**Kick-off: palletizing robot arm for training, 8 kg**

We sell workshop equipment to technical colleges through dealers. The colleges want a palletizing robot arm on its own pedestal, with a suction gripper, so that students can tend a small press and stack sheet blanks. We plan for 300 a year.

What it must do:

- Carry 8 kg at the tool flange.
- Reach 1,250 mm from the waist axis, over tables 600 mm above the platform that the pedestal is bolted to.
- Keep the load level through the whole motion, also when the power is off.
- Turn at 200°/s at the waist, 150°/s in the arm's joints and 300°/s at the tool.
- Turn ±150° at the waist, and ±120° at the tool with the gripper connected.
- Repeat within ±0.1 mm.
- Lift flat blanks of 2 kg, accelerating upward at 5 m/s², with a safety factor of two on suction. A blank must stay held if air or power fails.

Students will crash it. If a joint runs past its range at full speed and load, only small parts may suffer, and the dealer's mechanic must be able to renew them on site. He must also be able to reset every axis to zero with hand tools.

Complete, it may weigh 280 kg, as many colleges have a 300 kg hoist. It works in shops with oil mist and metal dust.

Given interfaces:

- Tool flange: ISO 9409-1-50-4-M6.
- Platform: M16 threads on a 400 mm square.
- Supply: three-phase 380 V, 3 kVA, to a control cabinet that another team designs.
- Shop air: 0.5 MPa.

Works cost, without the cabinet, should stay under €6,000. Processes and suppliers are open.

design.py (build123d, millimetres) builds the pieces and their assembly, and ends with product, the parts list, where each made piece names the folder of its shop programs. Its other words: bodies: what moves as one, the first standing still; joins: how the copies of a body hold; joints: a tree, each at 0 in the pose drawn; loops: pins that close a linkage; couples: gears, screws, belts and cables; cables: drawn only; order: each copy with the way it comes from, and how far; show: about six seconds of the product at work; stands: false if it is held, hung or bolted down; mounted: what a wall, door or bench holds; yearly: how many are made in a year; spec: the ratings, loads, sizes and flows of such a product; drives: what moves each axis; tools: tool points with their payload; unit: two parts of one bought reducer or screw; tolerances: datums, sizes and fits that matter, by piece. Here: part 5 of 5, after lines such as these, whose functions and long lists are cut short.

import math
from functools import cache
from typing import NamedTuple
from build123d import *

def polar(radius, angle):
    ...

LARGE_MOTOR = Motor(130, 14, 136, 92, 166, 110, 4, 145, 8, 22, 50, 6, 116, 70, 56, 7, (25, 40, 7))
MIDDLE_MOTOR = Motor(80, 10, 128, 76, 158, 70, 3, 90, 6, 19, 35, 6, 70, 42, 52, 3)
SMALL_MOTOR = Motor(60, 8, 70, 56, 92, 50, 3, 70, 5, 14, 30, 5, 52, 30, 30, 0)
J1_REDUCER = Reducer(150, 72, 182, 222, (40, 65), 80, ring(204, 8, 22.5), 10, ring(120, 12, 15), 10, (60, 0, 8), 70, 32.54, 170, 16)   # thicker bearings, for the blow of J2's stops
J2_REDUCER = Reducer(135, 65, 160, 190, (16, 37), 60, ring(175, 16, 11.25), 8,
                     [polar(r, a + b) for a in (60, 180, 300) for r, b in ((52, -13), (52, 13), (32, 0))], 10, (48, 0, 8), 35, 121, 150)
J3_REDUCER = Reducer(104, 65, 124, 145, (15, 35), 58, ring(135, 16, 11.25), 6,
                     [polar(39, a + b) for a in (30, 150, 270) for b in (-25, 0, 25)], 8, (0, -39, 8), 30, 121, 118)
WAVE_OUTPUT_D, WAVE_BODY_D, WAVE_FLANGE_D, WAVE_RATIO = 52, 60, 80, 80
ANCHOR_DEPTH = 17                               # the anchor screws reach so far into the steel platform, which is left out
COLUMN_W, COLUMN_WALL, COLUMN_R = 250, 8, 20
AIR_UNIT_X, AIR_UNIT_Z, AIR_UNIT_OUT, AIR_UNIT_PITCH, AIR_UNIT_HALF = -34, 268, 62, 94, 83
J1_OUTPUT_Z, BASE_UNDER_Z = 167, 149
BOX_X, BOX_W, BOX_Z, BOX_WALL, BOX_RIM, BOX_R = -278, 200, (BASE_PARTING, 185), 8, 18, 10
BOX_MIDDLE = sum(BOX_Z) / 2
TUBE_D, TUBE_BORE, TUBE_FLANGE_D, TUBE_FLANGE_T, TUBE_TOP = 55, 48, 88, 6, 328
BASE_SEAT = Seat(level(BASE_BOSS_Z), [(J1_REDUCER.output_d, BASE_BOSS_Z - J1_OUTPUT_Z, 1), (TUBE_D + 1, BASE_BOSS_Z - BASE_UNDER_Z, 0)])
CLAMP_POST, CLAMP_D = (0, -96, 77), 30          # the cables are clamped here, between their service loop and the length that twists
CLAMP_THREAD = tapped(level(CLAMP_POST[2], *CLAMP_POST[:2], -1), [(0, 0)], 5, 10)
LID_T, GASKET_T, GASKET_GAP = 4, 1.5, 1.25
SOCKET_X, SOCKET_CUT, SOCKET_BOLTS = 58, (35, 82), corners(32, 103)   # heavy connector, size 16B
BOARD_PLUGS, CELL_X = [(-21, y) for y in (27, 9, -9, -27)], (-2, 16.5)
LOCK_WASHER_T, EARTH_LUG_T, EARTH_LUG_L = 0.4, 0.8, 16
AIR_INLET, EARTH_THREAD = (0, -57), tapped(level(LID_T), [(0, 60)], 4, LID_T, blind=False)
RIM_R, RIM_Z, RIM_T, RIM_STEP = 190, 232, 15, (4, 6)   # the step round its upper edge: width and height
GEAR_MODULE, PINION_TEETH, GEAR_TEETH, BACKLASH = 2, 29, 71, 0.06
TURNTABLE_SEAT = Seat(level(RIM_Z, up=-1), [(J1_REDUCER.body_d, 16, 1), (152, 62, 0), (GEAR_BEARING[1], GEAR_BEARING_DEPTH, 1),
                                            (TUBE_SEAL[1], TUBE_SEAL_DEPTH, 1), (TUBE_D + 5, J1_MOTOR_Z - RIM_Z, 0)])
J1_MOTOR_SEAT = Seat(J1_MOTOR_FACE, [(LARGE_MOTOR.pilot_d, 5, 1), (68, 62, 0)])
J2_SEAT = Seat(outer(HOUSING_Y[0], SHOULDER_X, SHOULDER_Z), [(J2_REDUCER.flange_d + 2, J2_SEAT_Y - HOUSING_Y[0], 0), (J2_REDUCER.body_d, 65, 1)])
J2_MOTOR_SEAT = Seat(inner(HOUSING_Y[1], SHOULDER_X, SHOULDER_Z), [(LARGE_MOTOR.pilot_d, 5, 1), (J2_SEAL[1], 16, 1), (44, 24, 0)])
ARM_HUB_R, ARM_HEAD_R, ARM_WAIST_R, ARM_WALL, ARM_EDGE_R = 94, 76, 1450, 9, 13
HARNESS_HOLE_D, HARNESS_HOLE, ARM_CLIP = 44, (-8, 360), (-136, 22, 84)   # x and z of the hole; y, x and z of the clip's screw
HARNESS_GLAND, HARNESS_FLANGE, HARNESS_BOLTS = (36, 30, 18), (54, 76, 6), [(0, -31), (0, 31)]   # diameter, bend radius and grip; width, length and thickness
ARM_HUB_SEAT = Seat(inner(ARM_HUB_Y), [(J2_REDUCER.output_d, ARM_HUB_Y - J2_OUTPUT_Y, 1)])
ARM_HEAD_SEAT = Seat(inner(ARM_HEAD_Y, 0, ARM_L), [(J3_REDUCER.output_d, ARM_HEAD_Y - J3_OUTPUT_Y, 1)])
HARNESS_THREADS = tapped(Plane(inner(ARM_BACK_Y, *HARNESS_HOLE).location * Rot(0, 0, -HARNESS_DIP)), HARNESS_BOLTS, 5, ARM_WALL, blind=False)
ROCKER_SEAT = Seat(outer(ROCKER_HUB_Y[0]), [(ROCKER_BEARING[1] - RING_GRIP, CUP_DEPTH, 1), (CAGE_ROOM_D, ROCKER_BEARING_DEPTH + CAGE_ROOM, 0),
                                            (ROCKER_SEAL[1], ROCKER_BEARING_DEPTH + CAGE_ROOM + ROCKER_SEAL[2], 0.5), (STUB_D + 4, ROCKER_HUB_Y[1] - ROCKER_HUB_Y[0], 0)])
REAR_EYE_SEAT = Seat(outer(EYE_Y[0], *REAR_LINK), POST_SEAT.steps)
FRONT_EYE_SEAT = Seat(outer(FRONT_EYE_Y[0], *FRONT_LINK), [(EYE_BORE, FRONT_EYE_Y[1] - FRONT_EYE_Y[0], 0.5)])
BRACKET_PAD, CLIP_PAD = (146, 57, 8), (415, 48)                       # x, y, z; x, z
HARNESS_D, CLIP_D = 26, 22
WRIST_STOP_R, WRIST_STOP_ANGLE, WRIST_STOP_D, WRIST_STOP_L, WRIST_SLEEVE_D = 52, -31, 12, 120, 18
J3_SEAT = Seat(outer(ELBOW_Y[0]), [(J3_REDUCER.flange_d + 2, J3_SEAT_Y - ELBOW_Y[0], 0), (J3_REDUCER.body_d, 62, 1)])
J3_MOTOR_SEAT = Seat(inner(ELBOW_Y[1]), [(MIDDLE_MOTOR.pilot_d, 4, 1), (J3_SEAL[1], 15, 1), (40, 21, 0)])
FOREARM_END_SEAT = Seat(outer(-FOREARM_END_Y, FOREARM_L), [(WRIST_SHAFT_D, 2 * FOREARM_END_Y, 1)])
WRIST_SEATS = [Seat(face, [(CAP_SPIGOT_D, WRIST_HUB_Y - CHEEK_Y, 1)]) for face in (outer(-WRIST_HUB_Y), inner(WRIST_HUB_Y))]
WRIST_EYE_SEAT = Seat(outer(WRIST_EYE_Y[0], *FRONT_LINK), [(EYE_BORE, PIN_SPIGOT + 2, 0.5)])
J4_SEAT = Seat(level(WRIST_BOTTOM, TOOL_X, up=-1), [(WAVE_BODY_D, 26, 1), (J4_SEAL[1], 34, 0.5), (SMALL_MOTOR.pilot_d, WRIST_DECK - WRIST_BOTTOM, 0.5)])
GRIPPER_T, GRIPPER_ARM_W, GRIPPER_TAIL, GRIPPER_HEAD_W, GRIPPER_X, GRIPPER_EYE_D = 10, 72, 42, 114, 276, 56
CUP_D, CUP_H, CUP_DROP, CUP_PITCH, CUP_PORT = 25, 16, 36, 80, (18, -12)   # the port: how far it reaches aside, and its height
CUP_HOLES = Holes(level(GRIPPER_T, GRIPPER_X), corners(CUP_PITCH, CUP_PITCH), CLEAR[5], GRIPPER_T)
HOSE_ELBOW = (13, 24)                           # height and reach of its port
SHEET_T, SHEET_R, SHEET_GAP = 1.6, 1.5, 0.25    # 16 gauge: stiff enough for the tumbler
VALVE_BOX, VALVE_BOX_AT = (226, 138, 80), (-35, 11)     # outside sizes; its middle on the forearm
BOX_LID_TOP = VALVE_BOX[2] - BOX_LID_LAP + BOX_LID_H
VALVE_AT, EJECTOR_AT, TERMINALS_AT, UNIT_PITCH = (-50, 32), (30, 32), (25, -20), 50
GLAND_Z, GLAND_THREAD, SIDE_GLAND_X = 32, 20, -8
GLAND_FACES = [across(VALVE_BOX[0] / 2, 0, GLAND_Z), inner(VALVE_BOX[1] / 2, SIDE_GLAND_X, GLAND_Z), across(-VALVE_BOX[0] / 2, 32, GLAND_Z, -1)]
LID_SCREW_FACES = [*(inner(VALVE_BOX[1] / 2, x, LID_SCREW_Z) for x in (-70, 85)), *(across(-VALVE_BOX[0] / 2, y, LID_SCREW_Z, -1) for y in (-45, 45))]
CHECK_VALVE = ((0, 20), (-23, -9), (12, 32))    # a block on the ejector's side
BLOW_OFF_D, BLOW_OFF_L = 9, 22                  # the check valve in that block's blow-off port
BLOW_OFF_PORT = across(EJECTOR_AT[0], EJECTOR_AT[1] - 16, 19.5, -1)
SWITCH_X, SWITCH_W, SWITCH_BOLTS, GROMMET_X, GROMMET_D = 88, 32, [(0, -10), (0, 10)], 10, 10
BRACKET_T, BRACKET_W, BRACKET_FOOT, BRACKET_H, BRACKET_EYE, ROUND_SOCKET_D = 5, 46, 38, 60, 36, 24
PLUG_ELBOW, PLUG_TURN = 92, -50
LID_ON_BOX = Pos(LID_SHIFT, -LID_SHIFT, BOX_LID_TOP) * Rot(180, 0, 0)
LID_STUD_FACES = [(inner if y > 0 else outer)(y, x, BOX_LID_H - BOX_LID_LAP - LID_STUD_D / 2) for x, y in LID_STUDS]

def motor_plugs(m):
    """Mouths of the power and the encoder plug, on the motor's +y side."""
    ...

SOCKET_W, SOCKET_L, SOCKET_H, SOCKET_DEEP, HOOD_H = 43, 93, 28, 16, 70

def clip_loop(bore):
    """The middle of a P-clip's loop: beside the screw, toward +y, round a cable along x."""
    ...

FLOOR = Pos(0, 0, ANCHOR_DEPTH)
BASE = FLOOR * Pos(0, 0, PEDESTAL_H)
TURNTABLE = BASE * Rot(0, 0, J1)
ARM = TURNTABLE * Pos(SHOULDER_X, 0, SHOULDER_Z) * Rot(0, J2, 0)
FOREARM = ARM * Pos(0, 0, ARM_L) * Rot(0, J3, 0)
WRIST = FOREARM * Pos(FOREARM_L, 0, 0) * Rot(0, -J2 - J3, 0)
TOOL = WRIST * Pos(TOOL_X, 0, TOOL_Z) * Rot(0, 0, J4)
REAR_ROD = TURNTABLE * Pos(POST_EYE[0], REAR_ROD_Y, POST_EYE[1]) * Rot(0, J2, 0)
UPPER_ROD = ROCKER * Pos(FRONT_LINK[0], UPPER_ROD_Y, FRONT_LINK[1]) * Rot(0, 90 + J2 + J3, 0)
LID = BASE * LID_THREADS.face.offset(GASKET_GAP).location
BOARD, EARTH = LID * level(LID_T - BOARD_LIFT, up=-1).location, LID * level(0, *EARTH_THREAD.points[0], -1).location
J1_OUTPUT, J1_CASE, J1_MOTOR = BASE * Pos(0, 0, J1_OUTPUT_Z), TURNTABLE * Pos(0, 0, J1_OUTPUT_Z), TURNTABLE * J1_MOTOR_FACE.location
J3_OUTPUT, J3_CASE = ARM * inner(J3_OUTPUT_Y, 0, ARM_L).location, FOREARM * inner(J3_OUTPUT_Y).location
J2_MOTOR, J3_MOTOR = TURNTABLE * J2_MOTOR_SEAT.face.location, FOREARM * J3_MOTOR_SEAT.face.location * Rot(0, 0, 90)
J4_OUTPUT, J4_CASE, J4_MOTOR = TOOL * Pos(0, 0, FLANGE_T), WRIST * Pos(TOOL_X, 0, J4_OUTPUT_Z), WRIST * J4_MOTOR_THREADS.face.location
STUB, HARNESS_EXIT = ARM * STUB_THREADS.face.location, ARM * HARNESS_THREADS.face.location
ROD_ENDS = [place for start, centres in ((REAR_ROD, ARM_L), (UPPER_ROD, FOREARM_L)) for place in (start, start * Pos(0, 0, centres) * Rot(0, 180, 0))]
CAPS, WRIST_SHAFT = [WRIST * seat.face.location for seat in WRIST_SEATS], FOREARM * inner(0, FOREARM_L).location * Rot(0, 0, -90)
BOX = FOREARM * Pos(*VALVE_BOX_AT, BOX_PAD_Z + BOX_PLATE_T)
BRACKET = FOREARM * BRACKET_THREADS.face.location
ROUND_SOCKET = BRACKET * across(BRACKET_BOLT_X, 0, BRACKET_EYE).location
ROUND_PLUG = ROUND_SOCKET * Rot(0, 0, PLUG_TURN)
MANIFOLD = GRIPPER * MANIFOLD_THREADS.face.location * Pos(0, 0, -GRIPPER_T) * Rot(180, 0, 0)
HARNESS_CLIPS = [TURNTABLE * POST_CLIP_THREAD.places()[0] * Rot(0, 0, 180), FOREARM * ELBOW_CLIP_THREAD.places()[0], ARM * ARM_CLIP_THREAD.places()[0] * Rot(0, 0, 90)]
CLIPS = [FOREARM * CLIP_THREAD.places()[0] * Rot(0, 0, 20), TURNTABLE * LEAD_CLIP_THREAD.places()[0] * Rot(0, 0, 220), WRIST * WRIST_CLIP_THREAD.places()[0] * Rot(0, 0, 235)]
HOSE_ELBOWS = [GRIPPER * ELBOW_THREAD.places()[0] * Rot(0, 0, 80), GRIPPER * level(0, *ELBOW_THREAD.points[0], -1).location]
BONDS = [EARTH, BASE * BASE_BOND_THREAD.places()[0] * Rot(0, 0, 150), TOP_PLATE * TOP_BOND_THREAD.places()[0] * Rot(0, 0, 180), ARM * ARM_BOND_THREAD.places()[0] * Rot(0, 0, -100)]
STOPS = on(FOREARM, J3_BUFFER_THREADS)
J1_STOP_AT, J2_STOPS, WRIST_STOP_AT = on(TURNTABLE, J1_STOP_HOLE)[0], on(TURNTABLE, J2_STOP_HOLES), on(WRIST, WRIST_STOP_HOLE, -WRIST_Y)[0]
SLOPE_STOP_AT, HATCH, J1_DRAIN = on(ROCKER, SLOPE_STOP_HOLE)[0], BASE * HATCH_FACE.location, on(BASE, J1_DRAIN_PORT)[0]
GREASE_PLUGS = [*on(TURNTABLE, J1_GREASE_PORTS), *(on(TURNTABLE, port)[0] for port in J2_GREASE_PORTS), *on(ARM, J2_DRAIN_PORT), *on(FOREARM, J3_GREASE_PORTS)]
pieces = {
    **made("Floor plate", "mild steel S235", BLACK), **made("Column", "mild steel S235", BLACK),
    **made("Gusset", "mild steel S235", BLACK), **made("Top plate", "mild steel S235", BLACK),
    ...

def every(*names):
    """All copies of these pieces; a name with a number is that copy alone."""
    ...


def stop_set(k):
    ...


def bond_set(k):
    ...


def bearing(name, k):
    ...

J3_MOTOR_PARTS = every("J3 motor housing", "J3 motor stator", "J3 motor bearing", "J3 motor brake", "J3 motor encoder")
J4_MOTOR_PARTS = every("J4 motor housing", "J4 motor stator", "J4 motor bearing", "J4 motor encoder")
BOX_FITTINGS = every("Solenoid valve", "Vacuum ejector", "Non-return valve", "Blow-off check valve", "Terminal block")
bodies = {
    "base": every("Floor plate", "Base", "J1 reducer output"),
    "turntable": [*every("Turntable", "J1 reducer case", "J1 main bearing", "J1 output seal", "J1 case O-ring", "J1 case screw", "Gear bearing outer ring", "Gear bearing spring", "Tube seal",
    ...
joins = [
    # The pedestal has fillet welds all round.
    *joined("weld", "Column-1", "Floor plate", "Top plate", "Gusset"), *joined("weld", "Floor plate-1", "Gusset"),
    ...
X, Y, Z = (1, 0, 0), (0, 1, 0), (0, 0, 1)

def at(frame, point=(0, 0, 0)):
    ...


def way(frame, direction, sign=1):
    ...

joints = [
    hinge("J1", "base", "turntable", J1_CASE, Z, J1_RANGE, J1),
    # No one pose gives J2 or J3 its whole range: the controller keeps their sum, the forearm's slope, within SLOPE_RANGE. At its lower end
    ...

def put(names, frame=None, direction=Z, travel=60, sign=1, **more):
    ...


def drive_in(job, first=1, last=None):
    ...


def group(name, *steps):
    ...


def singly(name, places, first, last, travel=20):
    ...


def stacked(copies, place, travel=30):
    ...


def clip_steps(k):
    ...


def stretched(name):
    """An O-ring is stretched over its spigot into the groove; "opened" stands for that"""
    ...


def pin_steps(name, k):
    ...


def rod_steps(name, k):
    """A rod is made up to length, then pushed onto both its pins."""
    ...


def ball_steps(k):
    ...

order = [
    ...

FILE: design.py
    group("J3 reducer", put(["J3 reducer case", "J3 main bearing", "J3 output seal", "J3 reducer output", "J3 input gear"]), stretched("J3 case O-ring"), put("Output O-ring-2", J3_OUTPUT, sign=-1)),
    group("J3 motor", put([*J3_MOTOR_PARTS, "J3 motor rotor"]), put("J3 motor key", J3_MOTOR, X, 10)),
    group("forearm", put("Forearm"), put("J3 input seal", J3_MOTOR), put("@J3 reducer", J3_CASE, travel=100, sign=-1), drive_in("J3 case screw"),
          put("@J3 motor", J3_MOTOR), drive_in("J3 motor screw"), drive_in("J3 draw screw, thread lock"),
          *stacked(stop_set(1) + stop_set(2), STOPS[0]), *singly("Grease plug", GREASE_PLUGS, 6, 7)),
    put("@forearm", J3_OUTPUT), put("J3 output washer", J3_OUTPUT, sign=-1), drive_in("J3 output screw"),

    # The rocker gets its bearings on the press, and is then slid onto its shaft.
    group("rocker", put("Rocker"), put("Rocker seal", STUB, travel=80), put(bearing("Rocker", 1), STUB, travel=70), put("Inner spacer", STUB), put("Outer spacer", STUB),
          put(bearing("Rocker", 2), STUB), *stacked(["Slope stop pin-1", "Stop sleeve-2"], SLOPE_STOP_AT, 40)),
    put("Rocker shaft", STUB, travel=70), drive_in("Rocker shaft screw"), put("@rocker", STUB, travel=70),
    put("Rocker washer", STUB), drive_in("Rocker bearing screw, thread lock"), put("Rocker cap", STUB), drive_in("Rocker cap screw"),
    put("Post dowel", FLOOR, travel=20), put("Rod post", FLOOR, travel=20), drive_in("Post screw"), *clip_steps(1),

    group("J4 motor", put([*J4_MOTOR_PARTS, "J4 motor rotor"]), put("J4 motor key", J4_MOTOR, X, 10)),
    group("J4 reducer", put(["J4 circular spline", "J4 flexspline", "J4 wave generator"]), stretched("J4 case O-ring"), put("J4 output O-ring", FLOOR, sign=-1)),
    group("tool flange", put("Tool flange"), put("Flange dowel", FLOOR, travel=15)),
    group("wrist", put("Wrist body"), put("Wrist stop sleeve", FLOOR, sign=-1), put("Wrist stop pin", WRIST_STOP_AT, travel=WRIST_STOP_L), put("J4 input seal", FLOOR, sign=-1),
          put("@J4 reducer", FLOOR, sign=-1), drive_in("J4 case screw"), put("@J4 motor", FLOOR, travel=160), drive_in("J4 motor screw"), drive_in("J4 draw screw, thread lock"),
          put("@tool flange", FLOOR, sign=-1), drive_in("Flange screw"), *clip_steps(6)),
    group("wrist shaft", put("Wrist shaft"), put("Wrist key", WRIST_SHAFT, X, 10)),
    put("@wrist", WRIST, X, 90), put("@wrist shaft", CAPS[0], travel=150), put("Wrist locknut, thread lock", CAPS[1], travel=45),
    *(step for k, cap in enumerate(CAPS, 1) for step in (
        group(f"wrist cap {k}", put(f"Wrist cap-{k}"), put(f"Wrist shim-{k}", cap, sign=-1), put(bearing("Pivot", k), cap, sign=-1), put(f"Wrist seal-{k}", cap, sign=-1)),
        put(f"@wrist cap {k}", cap), drive_in("Wrist cap screw", 4 * k - 3, 4 * k))),

    *pin_steps("Rear pin-1", 1), *pin_steps("Rear pin-2", 2), *rod_steps("rear rod", 1), put("@rear rod", REAR_ROD, Y, 30, -1), *ball_steps(1), *ball_steps(2),
    # The upper rod's pins face each other: the rod goes onto the wrist's pin, and the rocker's pin is then pushed through eye and ball.
    *pin_steps("Wrist pin-1", 4), *rod_steps("upper rod", 3), put("@upper rod", UPPER_ROD, Y, 18, -1), *pin_steps("Rocker pin-1", 3), *ball_steps(3), *ball_steps(4),

    group("connector lid", put("Connector lid"), put("Standoff", LID), put("Battery board", BOARD), drive_in("Board screw"),
          *stacked(bond_set(1), EARTH), put("Air inlet gland", LID), put("Air inlet nut", BOARD),
          *(put([f"Heavy socket-{k}", f"Heavy plug-{k}"], LID) for k in (1, 2)), drive_in("Socket screw")),
    put("Lid gasket", LID), put("@connector lid", LID), put("Lid screw", LID),
    put(["Air service unit", "Air unit bowl", "Air unit gauge"], FLOOR, Y, 120, -1), drive_in("Air unit screw"),

    group("valve box", put("Valve box"), *(put(f"Clinch nut-{k}", BOX * face.location, travel=10, sign=-1) for k, face in enumerate(LID_SCREW_FACES, 1)),
          *(step for k, face in enumerate(GLAND_FACES, 1) for step in (put(f"Box gland-{k}", BOX * face.location),
              put(f"Gland nut-{k}", path=[[15 * v for v in way(BOX * face.location, Z, -1)], [80 * v for v in way(BOX, Z)]])))),
    put("Valve box plate", BOX), put("@valve box", BOX), drive_in("Valve box screw"), put(BOX_FITTINGS, BOX, travel=90), drive_in("Valve screw"),
    group("box lid", put("Valve box lid"), put(["Vacuum switch", "Switch display"], BOX), drive_in("Switch screw"), put("Grommet", BOX, travel=10),
          *(put(f"Lid stud-{k}", BOX * LID_ON_BOX * face.location, travel=15) for k, face in enumerate(LID_STUD_FACES, 1))),
    put("@box lid", BOX), *(put(f"Box lid screw-{k}", BOX * face.location, travel=15) for k, face in enumerate(LID_SCREW_FACES, 1)),
    put("Socket bracket", BRACKET), drive_in("Bracket screw, thread lock"), put(["Round socket", "Round plug"], ROUND_SOCKET, travel=45),
    put("Round socket nut", ROUND_SOCKET, travel=40, sign=-1), *clip_steps(2), *clip_steps(4),

    group("gripper", put("Gripper plate"), put(["Centring ring", "Gripper dowel"], FLOOR), *(put([f"Cup holder-{k}", f"Suction cup-{k}"], FLOOR, sign=-1) for k in range(1, 5)),
          drive_in("Cup screw"), put("Vacuum manifold", MANIFOLD), drive_in("Manifold screw"), *singly("Hose elbow", HOSE_ELBOWS, 1, 2)),
    put("@gripper", FLOOR, sign=-1), drive_in("Gripper screw"),
]

FRAMES = {"floor": FLOOR, "base": BASE, "turntable": TURNTABLE, "lower arm": ARM, "forearm": FOREARM, "box": BOX, "plug": ROUND_PLUG, "wrist": WRIST, "tool": TOOL}


def cable(d, *legs, finish="black rubber"):
    """Each leg is a frame and its points; a point may end in its direction, or else takes it from its neighbours."""
    spots = [(name, Vector(at(FRAMES[name], p[:3])), p[3:]) for name, *points in legs for p in points]
    through = []
    for k, (name, spot, heading) in enumerate(spots):
        passing = sum(((b[1] - a[1]).normalized() for a, b in zip(spots[max(k - 1, 0):k + 1], spots[max(k - 1, 0) + 1:k + 2])), Vector())
        through.append([{"floor": "base", "box": "forearm", "plug": "forearm"}.get(name, name), list(spot), way(FRAMES[name], heading) if heading else way(FLOOR, tuple(passing))])
    return {"d": d, "finish": finish, "through": through}


class Lead(NamedTuple):
    """A cable or hose that passes J1."""
    d: float
    start: list     # its first points in the base
    waist: tuple    # its place in the bundle, from the base to the tube's top
    branch: tuple   # its place in its branch on the turntable
    finish: str = "black rubber"


SOCKET_BACK, CLAMP_LOOP = BOX_X - GASKET_GAP - LID_T + SOCKET_DEEP, at(CLAMP_THREAD.face.location, clip_loop(CLAMP_D))
DOWN = (0, 0, -1)


def from_socket(side, y, z):
    """A terminal of the power (-1) or the signal (1) socket."""
    return [(SOCKET_BACK, side * SOCKET_X + y, BOX_MIDDLE + z, *X)]


MOTOR_LINES = {"J1 power": Lead(11, from_socket(-1, 9, -30), (8.5, 2), (0, -5.5)), "J2 power": Lead(11, from_socket(-1, -6, -18), (3.5, -8), (0, 5.5)),
               "J1 encoder": Lead(6, from_socket(1, 9, -32), (6, 10), (-7.5, 0)), "J2 encoder": Lead(6, from_socket(1, -9, -22), (1, 5.5), (7.5, 0))}
ARM_LINES = {"J3 power": Lead(9, from_socket(-1, -6, 8), (-6.5, -7.5), (2.5, -5)), "J4 power": Lead(7, from_socket(-1, 0, 22), (-11, -1), (-5.5, -4)),
             "arm earth": Lead(4, from_socket(-1, 10, 36), (-3, -1.5), (8, -1.5), "green plastic"),
             "J3 encoder": Lead(6, from_socket(1, 9, -8), (0, 11.5), (6.5, 3)), "J4 encoder": Lead(6, from_socket(1, 9, 12), (-6, 10), (1.5, 7)),
             "valve box": Lead(6, from_socket(1, 9, 32), (-10, 5.5), (-7, 2.5)),
             "air": Lead(6, [(BOX_X + 10, 0, BOX_MIDDLE + AIR_INLET[1], *X), (-222, -2, 66, 1, 0, 1)], (-4.5, 3), (-1, 1.5))}

# The middle of a bundle: each station is a point, its heading, and the direction of the first axis of the bundle's section.
# A loop round the base's wall lets the lid come 180 out, for the cells and the sockets. From the clamp to the clips on the turntable
# 0.55 m and more are free, so that 170 degrees twist the cables by 310 degrees a metre at most; they are of a kind that bears 360
SERVICE_LOOP = [((-170, 0, 88), (1, 0, -0.1), DOWN), ((-92, 62, 56), (0.65, 0.76, -0.25), DOWN), ((10, 118, 40), X, DOWN), ((120, 0, 48), (0, -1, 0.08), DOWN),
                (CLAMP_LOOP, (-1, 0, 0), DOWN), ((-102, -58, 60), Y, DOWN), ((-52, -1, 68), (1, 0.06, 0.15), DOWN), ((0, 0, BASE_UNDER_Z - 24), Z, X)]
TUBE_MOUTH = [((0, 0, TUBE_TOP - 4), Z, (*polar(1, 40), 0))]
POST_LOOP, ELBOW_LOOP, ARM_LOOP = (at(frame.inverse() * clip, clip_loop(HARNESS_D)) for frame, clip in zip((TURNTABLE, FOREARM, ARM), HARNESS_CLIPS))
THROUGH_GLAND = [(*at(HARNESS_THREADS.face.location, (-x, 0, HARNESS_FLANGE[2] + z)), *way(HARNESS_THREADS.face.location, heading))
                 for x, z, heading in ((0, -HARNESS_FLANGE[2] - ARM_WALL, Z), (0, 0, Z), *((HARNESS_GLAND[1] + grip, HARNESS_GLAND[1], (-1, 0, 0)) for grip in (0, HARNESS_GLAND[2])))]
# The loop that takes J3 is 490 long. Its middle bends on 80 as drawn, and on 57 at the least, at J3 = -90: six diameters of the thickest line
J3_LOOP = [(THROUGH_GLAND[-1][:3], THROUGH_GLAND[-1][3:], Y), ((-138, -46, 297), (-0.95, 0.26, -0.17), Y), ((-218, -5, 323), (-0.5, 0.49, 0.72), Y),
           ((-217, 29, 410), (0.44, 0.16, 0.88), Y), ((-157, 30, 486), (0.68, -0.1, 0.73), Y)]
CUFF_L = 24                                     # a piece of the sleeve pads the lines in the elbow's clip
CUFF_START = (*ELBOW_LOOP[:2], ELBOW_LOOP[2] - CUFF_L / 2)
LEAD_LOOP = at(TURNTABLE.inverse() * CLIPS[1], clip_loop(CLIP_D))
SLEEVE_START = (POST_LOOP[0] - 14, *POST_LOOP[1:])
TO_MOTORS = [(LEAD_LOOP, (*polar(1, 40), 0), DOWN)]
TO_ARM = [((-27, -50, 388), (-0.45, -0.9, 0), Z), ((-42, -112, 372), (0.1, -1, -0.3), Z), (SLEEVE_START, X, Z)]


def along(stations, offset):
    """The points of one line in a bundle."""
    points = []
    for point, heading, side in stations:
        ahead = Vector(heading).normalized()
        section = Plane(point, x_dir=Vector(side) - ahead * ahead.dot(Vector(side)), z_dir=ahead)
        points.append((*section.from_local_coords(offset), *heading))
    return points


def through_waist(line, branch, *rest):
    """From its terminal round the service loop, up the tube and along its branch."""
    return cable(line.d, ("base", *line.start, *along(SERVICE_LOOP, line.waist)),
                 ("turntable", *along(TUBE_MOUTH, line.waist), *along(branch, line.branch), *rest), finish=line.finish)


def to_plug(frame, name, m, k):
    """The last point of a motor's power (0) or encoder (1) cable."""
    x, y, z = motor_plugs(m)[k]
    local = FRAMES[name].inverse() * frame
    return *at(local, (x, y, z)), *way(local, Y, -1)


def to_lug(name, k):
    local = FRAMES[name].inverse() * BONDS[k - 1]
    return *at(local, (EARTH_LUG_L, 0, LOCK_WASHER_T + 2.5)), *way(local, X, -1)


def at_elbow(k, sign):
    """The port of the upper (0) or lower (1) hose elbow."""
    local = TOOL.inverse() * HOSE_ELBOWS[k]
    return *at(local, (HOSE_ELBOW[1], 0, HOSE_ELBOW[0])), *way(local, X, sign)


def in_clip(name, x, y):
    """A point of a line that passes the forearm's or the wrist's clip."""
    clip, sign = {"forearm": (CLIPS[0], 1), "wrist": (CLIPS[2], -1)}[name]
    local = FRAMES[name].inverse() * clip * Pos(clip_loop(CLIP_D))
    return *at(local, (sign * x, y, 0)), *way(local, X, sign)


def on_check_valve(u, v, w, heading):
    """A port, at these shares of the block's length, width and height."""
    return *(start + low + share * (high - low) for start, (low, high), share in zip((*EJECTOR_AT, SHEET_T), CHECK_VALVE, (u, v, w))), *heading


SPLIT = (*ELBOW_LOOP[:2], ELBOW_LOOP[2] + CUFF_L / 2)   # the harness branches just past the elbow's clip

AIR_PORTS = [(AIR_UNIT_X + side * AIR_UNIT_HALF, -COLUMN_W / 2 - AIR_UNIT_OUT, AIR_UNIT_Z) for side in (-1, 1)]
GRIPPER_LOOP = (103, 94, -44, 0.1, 1, 0)


def split_at(x, y):
    return SPLIT[0] + x, SPLIT[1] + y, SPLIT[2], *Z


# Supply rails, all from the cabinet. Its two-channel stop circuit has the amplifiers brake all four motors, then cuts them and drops the
# brakes; an amplifier without power shorts its motor, which is what stops J4.
#   motor power  4 servo amplifiers on 3 x 380 V, 3 kVA; 220 V class: J1 and J2 7 A (21 A peak), on the power socket's six 40 A poles;
#                J3 4 A (12 A) and J4 1.5 A (4.5 A), on six of its sixteen 16 A poles
#   brakes       24 V 2.5 A, one relay output each for J1, J2 and J3; a pair in each motor's power cable; six more 16 A poles
#   encoders     5 V 0.2 A and a screened serial pair from each amplifier; 20 poles of the signal socket. 3.6 V from the battery board when the cabinet is off
#   valve box    24 V 0.5 A: two outputs to the valve's coils (suck, blow off), one input from the vacuum switch; 6 poles of the signal socket, round connector
#   air          0.5 MPa from the air service unit to the valve; vacuum from the ejector through its non-return valve to the switch and the four cups.
#                While the valve sucks, its other port is open to exhaust: the blow-off check valve stays shut then, for no vacuum can reach its 0.15 MPa.
#                If air or power fails, the valve closes both ways and the non-return valve keeps the vacuum
#   earth        from the power socket: a core in each motor's power cable, for the motor and the link that carries it, and a lead each
#                to the connector lid, the base with its tube, the pedestal and the lower arm
# Power cables are 4 x 1.5 + 2 x 0.5 mm2 for J1 and J2, 4 x 0.75 + 2 x 0.5 for J3 and 4 x 0.5 for J4; each amplifier guards its motor against overload.
# The seven lines for the arm pack into 21, and run in a sleeve from the post to the lower arm's gland. The earth lead ends in that arm; the other six
# cross J3 unbound, so that each takes its own bend. J4's two go on in a thinner sleeve.
# Lines lie loose in their sleeves and wraps, which bend no tighter than three diameters of the thickest line within.
cables = [
    *(cable(d, ("base", (BOX_X - GASKET_GAP - LID_T - SOCKET_H - HOOD_H - 28, s * SOCKET_X, BOX_MIDDLE, -1, 0, 0), (-499, s * 65, 36), (-450, s * 82, -200)),
            ("floor", (-380, s * 70 + 10, 24), (-330, s * 60 + 150, d / 2 - ANCHOR_DEPTH, 0, 1, 0))) for s, d in ((-1, 24), (1, 18))),
    through_waist(MOTOR_LINES["J1 power"], TO_MOTORS, (70, 102, 401), (32, 144, 429), to_plug(J1_MOTOR, "turntable", LARGE_MOTOR, 0)),
    through_waist(MOTOR_LINES["J1 encoder"], TO_MOTORS, (68, 82, 412), (48, 128, 458), (12, 142, 473), to_plug(J1_MOTOR, "turntable", LARGE_MOTOR, 1)),
    through_waist(MOTOR_LINES["J2 power"], TO_MOTORS, (88, 63, 380), (149, 80, 370), (171, 119, 383), to_plug(J2_MOTOR, "turntable", LARGE_MOTOR, 0)),
    through_waist(MOTOR_LINES["J2 encoder"], TO_MOTORS, (96, 84, 380), (126, 128, 402), (154, 162, 402), to_plug(J2_MOTOR, "turntable", LARGE_MOTOR, 1)),
    *(through_waist(line, TO_ARM) for line in ARM_LINES.values()),
    # The harness lies still inside the lower arm; a free loop between two clamps takes J2, and another J3.
    cable(HARNESS_D, ("turntable", (*SLEEVE_START, *X), (POST_LOOP[0] + 10, *POST_LOOP[1:], *X), (128, -162, 410, 0.6, -0.1, 1)),
          ("lower arm", (-2, -165, 10), (*ARM_LOOP, *Z), (0, -137, 150), (-3, -136, 235), (HARNESS_HOLE[0], -142, HARNESS_HOLE[1] - 46, *Z), *THROUGH_GLAND)),
    *(cable(line.d, ("lower arm", *along(J3_LOOP, line.branch)), ("forearm", *along([(CUFF_START, Z, Y)], line.branch)))
      for name, line in ARM_LINES.items() if name != "arm earth"),
    cable(HARNESS_D, ("forearm", (*CUFF_START, *Z), (*SPLIT, *Z))),
    cable(4, ("lower arm", (-11, ARM_LOOP[1] + 5, ARM_LOOP[2] - 11, -1, 0.5, -0.5), (-30, -132, 40), (-28, -118, 12), to_lug("lower arm", 4)), finish="green plastic"),
    cable(9, ("forearm", split_at(-5, 5), (-112, 56, 42), (-124, 100, 36), (-100, 121, 4), to_plug(J3_MOTOR, "forearm", MIDDLE_MOTOR, 0))),
    cable(6, ("forearm", split_at(-9, -2), (-116, 54, 58), (-128, 132, 44), (-100, 158, 4), to_plug(J3_MOTOR, "forearm", MIDDLE_MOTOR, 1))),
    cable(6, ("forearm", split_at(3, 9), (-82, 52, 44), (-20, 74, 62), (55, 88, 52), (102, 93, 15), (136, BRACKET_PAD[1] + BRACKET_EYE, BRACKET_PAD[2], *X))),
    # Over the wrist pivot, cable and hose arch between two clips, with slack from one of the slope's stops to the other.
    cable(14, ("forearm", split_at(4, -2), (-79, 33, 51), (-20, 36, 71), (50, 36, 74), (96, 22, 77), (140, -4, 71), (250, -14, 62), (345, -3, 56),
               in_clip("forearm", 0, -4), (476, 52, 106, 0.8, 0.4, 0.6)),
          ("wrist", (71, 72, 79, 0.3, 0, -1), in_clip("wrist", 0, 4), in_clip("wrist", 12, 4))),
    cable(7, ("wrist", in_clip("wrist", 12, 0.8), (146, 73, -27, 0.7, 0.2, 0.8), (146, 74, 14, -0.6, -0.4, 0.7), to_plug(J4_MOTOR, "wrist", SMALL_MOTOR, 0))),
    cable(6, ("wrist", in_clip("wrist", 12, 7.5), (136, 78, -10, 0, 0.3, 1), (128, 74, 42, 0, -0.3, 1), to_plug(J4_MOTOR, "wrist", SMALL_MOTOR, 1))),
    cable(10, ("plug", (0, 32, PLUG_ELBOW, *Y)), ("forearm", (240, 150, -22), (190, 162, 40), (110, 160, 104), (19, 151, 134), (-33, 129, 125)),
          ("box", (SIDE_GLAND_X, VALVE_BOX[1] / 2 + 24, GLAND_Z, 0, -1, 0), (SIDE_GLAND_X, VALVE_BOX[1] / 2 - 14, GLAND_Z, 0, -1, 0))),
    cable(4, ("box", (SIDE_GLAND_X, VALVE_BOX[1] / 2 - 14, GLAND_Z, 0, -1, 0), (0, 18, 42), (28, -4, 44), (40, -14, SHEET_T + 18, 0, 0, -1))),
    cable(4, ("box", (10, -14, SHEET_T + 18, *Z), (-6, 14, 50), (VALVE_AT[0] + 19, VALVE_AT[1], 52, -1, 0, 0))),
    cable(4, ("box", (16, -14, SHEET_T + 18, *Z), (-22, -8, 52), (VALVE_AT[0] - 10, VALVE_AT[1] - 11, 52, *Y))),
    cable(3, ("box", (22, -14, SHEET_T + 18, *Z), (GROMMET_X, -1.7, BOX_LID_TOP, *Z), (32, -6, BOX_LID_TOP + 30), (SWITCH_X - 16, -10, BOX_LID_TOP + 18, *X))),
    cable(3, ("box", on_check_valve(0.5, 0.5, 1, Z), (GROMMET_X, 1.7, BOX_LID_TOP, *Z), (28, 0, BOX_LID_TOP + 25), (SWITCH_X - 30, 0, BOX_LID_TOP + 24, *X))),
    # Shop air enters at the filter regulator, leaves the lubricator (kept dry, for the ejector), and joins the cables inside the base.
    cable(8, ("floor", (-320, 70, 4 - ANCHOR_DEPTH, 0, -1, 0), (-300, -50, 30), (-230, -150, 200), (*AIR_PORTS[0], *X))),
    cable(6, ("floor", (*AIR_PORTS[1], *X), (72, -168, 282), (46, -148, 296, -1, 0, 0), (-130, -148, 296, -1, 0, 0), (-270, -118, 300), (-345, -30, 335)),
          ("base", (BOX_X - 28, 0, BOX_MIDDLE + AIR_INLET[1], *X), ARM_LINES["air"].start[0])),
    cable(6, ("forearm", split_at(-5, -8), (-126, 28, 42), (-180, 42, 66), (-201, 43, 100)),
          ("box", (-VALVE_BOX[0] / 2 - 24, 32, GLAND_Z, *X), (-VALVE_BOX[0] / 2 + 14, 32, GLAND_Z, *X), (VALVE_AT[0] - 20, VALVE_AT[1], 26, *X))),
    cable(6, ("box", (VALVE_AT[0] + 20, VALVE_AT[1], 26, *X), (EJECTOR_AT[0] - 20, EJECTOR_AT[1], 26, *X))),
    cable(4, ("box", (VALVE_AT[0] + 20, VALVE_AT[1] - 7, 17, *X), (*at(BLOW_OFF_PORT.location, (0, 0, BLOW_OFF_L)), *X))),
    cable(8, ("box", on_check_valve(1, 0.5, 0.6, X), (VALVE_BOX[0] / 2 - 14, 0, GLAND_Z, *X), (VALVE_BOX[0] / 2 + 24, 0, GLAND_Z, *X)),
          ("forearm", (160, 6, 98), (250, -2, 66), (345, 9, 56), in_clip("forearm", 0, 7), (473, 63, 104, 0.8, 0.4, 0.6)),
          ("wrist", (63, 81, 75, 0.25, -0.1, -1), in_clip("wrist", 0, -7), in_clip("wrist", 6, -7), GRIPPER_LOOP)),
    # This wrapped loop winds round the flange. With the gripper on, the controller keeps J4 within 150 degrees each way; only the bare flange uses all of its range
    cable(13, ("wrist", GRIPPER_LOOP, (100, 139, -54, -0.2, 0.8, -0.8), (118, 152, -95, 1, -0.3, -0.7), (164, 114, -94, 0.6, -1, 0.3)), ("tool", at_elbow(0, -1))),
    cable(8, ("tool", at_elbow(1, 1), (148, 0, -GRIPPER_T - 10, *X))),
    *(cable(4, ("tool", (192, y / (16 if x > 0 else 5), -GRIPPER_T - 9, *X), (GRIPPER_X + x - 16, y / (16 if x > 0 else 5), CUP_PORT[1] - GRIPPER_T, *X),
                (GRIPPER_X + x, y - math.copysign(CUP_PORT[0], y), CUP_PORT[1] - GRIPPER_T, 0, y, 0)))
      for x, y in CUP_HOLES.points),
    *(cable(3, ("base", (BOX_X + 10, -x, BOX_MIDDLE - y, *X), (BOX_X + 32, 34, BOX_MIDDLE - y), (SOCKET_BACK, SOCKET_X - 11, BOX_MIDDLE - y, -1, 0, 0))) for x, y in BOARD_PLUGS),
    cable(3, ("base", *from_socket(-1, 0, 36), (BOX_X + 30, -SOCKET_X, BOX_MIDDLE + 52), (BOX_X + 12, -48, BOX_MIDDLE + 58), to_lug("base", 1)), finish="green plastic"),
    # These two earth leads have the same slack as the service loop.
    cable(3, ("base", *from_socket(-1, -6, 36), (-215, -70, 118), (-165, -50, 112), (-110, 20, 120), (-70, 100, 126), (-108, 90, 134), (-120, 0, 138), (-96, -54, 140), to_lug("base", 2)),
          finish="green plastic"),
    cable(3, ("base", *from_socket(-1, -12, 36), (-210, -72, 90), (-165, -52, 52), (-100, -88, 20), (-10, -70, 10), (-20, 10, 10), (-130, 10, 14), (-150, -16, 8), to_lug("base", 3)),
          finish="green plastic"),
]


def fits(first, *seats, placed=()):
    """Every step that has a lead-in takes a pilot, a bearing or a seal; the first of them, with the face round it, is the datum.

    Placed seats carry a gear that must mesh, and lie within 0.03 of their true axes; the J1 pinion's backlash allows its motor 0.05."""
    spot = lambda face, x, z: at(face.location, (x, 0, z))
    band = lambda seat: 0.1 if seat is J1_MOTOR_SEAT else 0.06
    bore, mouth = next((d, above[1]) for (d, _, lead), above in zip(first.steps, [(0, 0), *first.steps]) if lead)
    return {"general": "ISO 2768-mK", "datums": [spot(first.face, bore / 2 + 4, -mouth), spot(first.face, bore / 2, -mouth - 2)],
            "features": [{"at": spot(seat.face, 0, 1 - depth), "d": d, "size": "H7", "ra": 1.6} | ({"position": band(seat)} if k == 0 and seat in placed else {})
                         for seat in (first, *seats, *placed) for k, (d, depth, _) in enumerate(step for step in seat.steps if step[2])]}


TURNTABLE_FITS = fits(J2_SEAT, placed=[J2_MOTOR_SEAT, TURNTABLE_SEAT, J1_MOTOR_SEAT])
TURNTABLE_FITS["datums"].append([J1_REDUCER.body_d / 2 + 4, 0, RIM_Z])     # J1's flange face clocks the two upright seats

J1_RATIO = J1_REDUCER.ratio * GEAR_TEETH / PINION_TEETH

product = {
    "name": "Four-axis palletizing robot arm, 8 kg, with pedestal and suction gripper",
    "yearly": 300,
    "pieces": pieces,
    "bodies": bodies,
    "joins": joins,
    "joints": joints,
    "loops": [{"between": ["rear rod", "rocker"], "at": at(ROD_ENDS[1]), "axis": way(TURNTABLE, Y)},
              {"between": ["upper rod", "wrist"], "at": at(ROD_ENDS[3]), "axis": way(TURNTABLE, Y)}],
    "couples": [
        {"follows": "centre gear", "drive": "J1", "ratio": -J1_REDUCER.ratio, "between": ["J1 reducer input-1", "J1 reducer output-1"], "unit": True},
        {"follows": "J1 rotor", "drive": "centre gear", "ratio": -GEAR_TEETH / PINION_TEETH, "between": ["Pinion-1", "Centre gear-1"]},
        {"follows": "J2 rotor", "drive": "J2", "ratio": J2_REDUCER.ratio, "between": ["J2 input gear-1", "J2 reducer output-1"], "unit": True},
        {"follows": "J3 rotor", "drive": "J3", "ratio": -J3_REDUCER.ratio, "between": ["J3 input gear-1", "J3 reducer output-1"], "unit": True},
        {"follows": "J4 rotor", "drive": "J4", "ratio": -WAVE_RATIO, "between": ["J4 wave generator-1", "J4 flexspline-1"], "unit": True}],
    # J1 is rated by its motor, at 80% through the gears; the others by their reducers.
    "drives": [
        {"joint": "J1", "by": ["Large motor stator-1", "Large motor rotor-1"], "rated": round(0.8 * 4.8 * J1_RATIO), "peak": 900, "speed": 251, "brake": True},
        {"joint": "J2", "by": ["Large motor stator-2", "Large motor rotor-2"], "rated": 412, "peak": 1029, "speed": 195, "brake": True},
        {"joint": "J3", "by": ["J3 motor stator-1", "J3 motor rotor-1"], "rated": 167, "peak": 412, "speed": 195, "brake": True},
        {"joint": "J4", "by": ["J4 motor stator-1", "J4 motor rotor-1"], "rated": 29, "peak": 56, "speed": 367}],
    # The 8 kg are the flange's. The four cups pull 83 N at -60 kPa: this gripper takes sheet blanks to 0.7 kg at full speed, or 2.8 kg at 5 m/s2 upward.
    # While the cups hold a blank, the controller keeps them below 0.3 m/s, 5 m/s2 upward and 0.5 m/s2 sideways; oiled blanks may then weigh 2.1 kg.
    "tools": [{"on": "Tool flange-1", "at": at(TOOL), "payload_kg": 8}],
    "tolerances": {"Base": fits(BASE_SEAT), "Turntable": TURNTABLE_FITS, "Lower arm": fits(ARM_HUB_SEAT, ARM_HEAD_SEAT),
                   "Forearm": fits(J3_SEAT, FOREARM_END_SEAT, placed=[J3_MOTOR_SEAT]), "Rocker": fits(ROCKER_SEAT, REAR_EYE_SEAT, FRONT_EYE_SEAT),
                   "Wrist body": fits(J4_SEAT, *WRIST_SEATS, WRIST_EYE_SEAT)},
    "cables": cables,
    "order": order,
    "show": [{"move": {"J2": 10, "J3": 6}, "seconds": 0.8},
             {"move": {"J2": -22, "J3": -8}, "seconds": 1},
             {"move": {"J1": 100, "J4": -100}, "seconds": 1.3},
             {"move": {"J2": 46, "J3": -42, "J4": 90}, "seconds": 1.3},
             {"move": {"J2": 0, "J3": -20}, "seconds": 0.8},
             {"move": {"J1": 0, "J3": 0, "J4": 0}, "seconds": 1.3}],
    "stands": False,
    "mounted": every("Floor plate", "Anchor screw"),
    # Volts and watts are those of the cabinet's supply; the motors get 220 V from its amplifiers
    "spec": {"grams": 236000, "volts": 380, "watts": 3000, "mates": [["Tool flange-1", "PCD 50"]]},
}
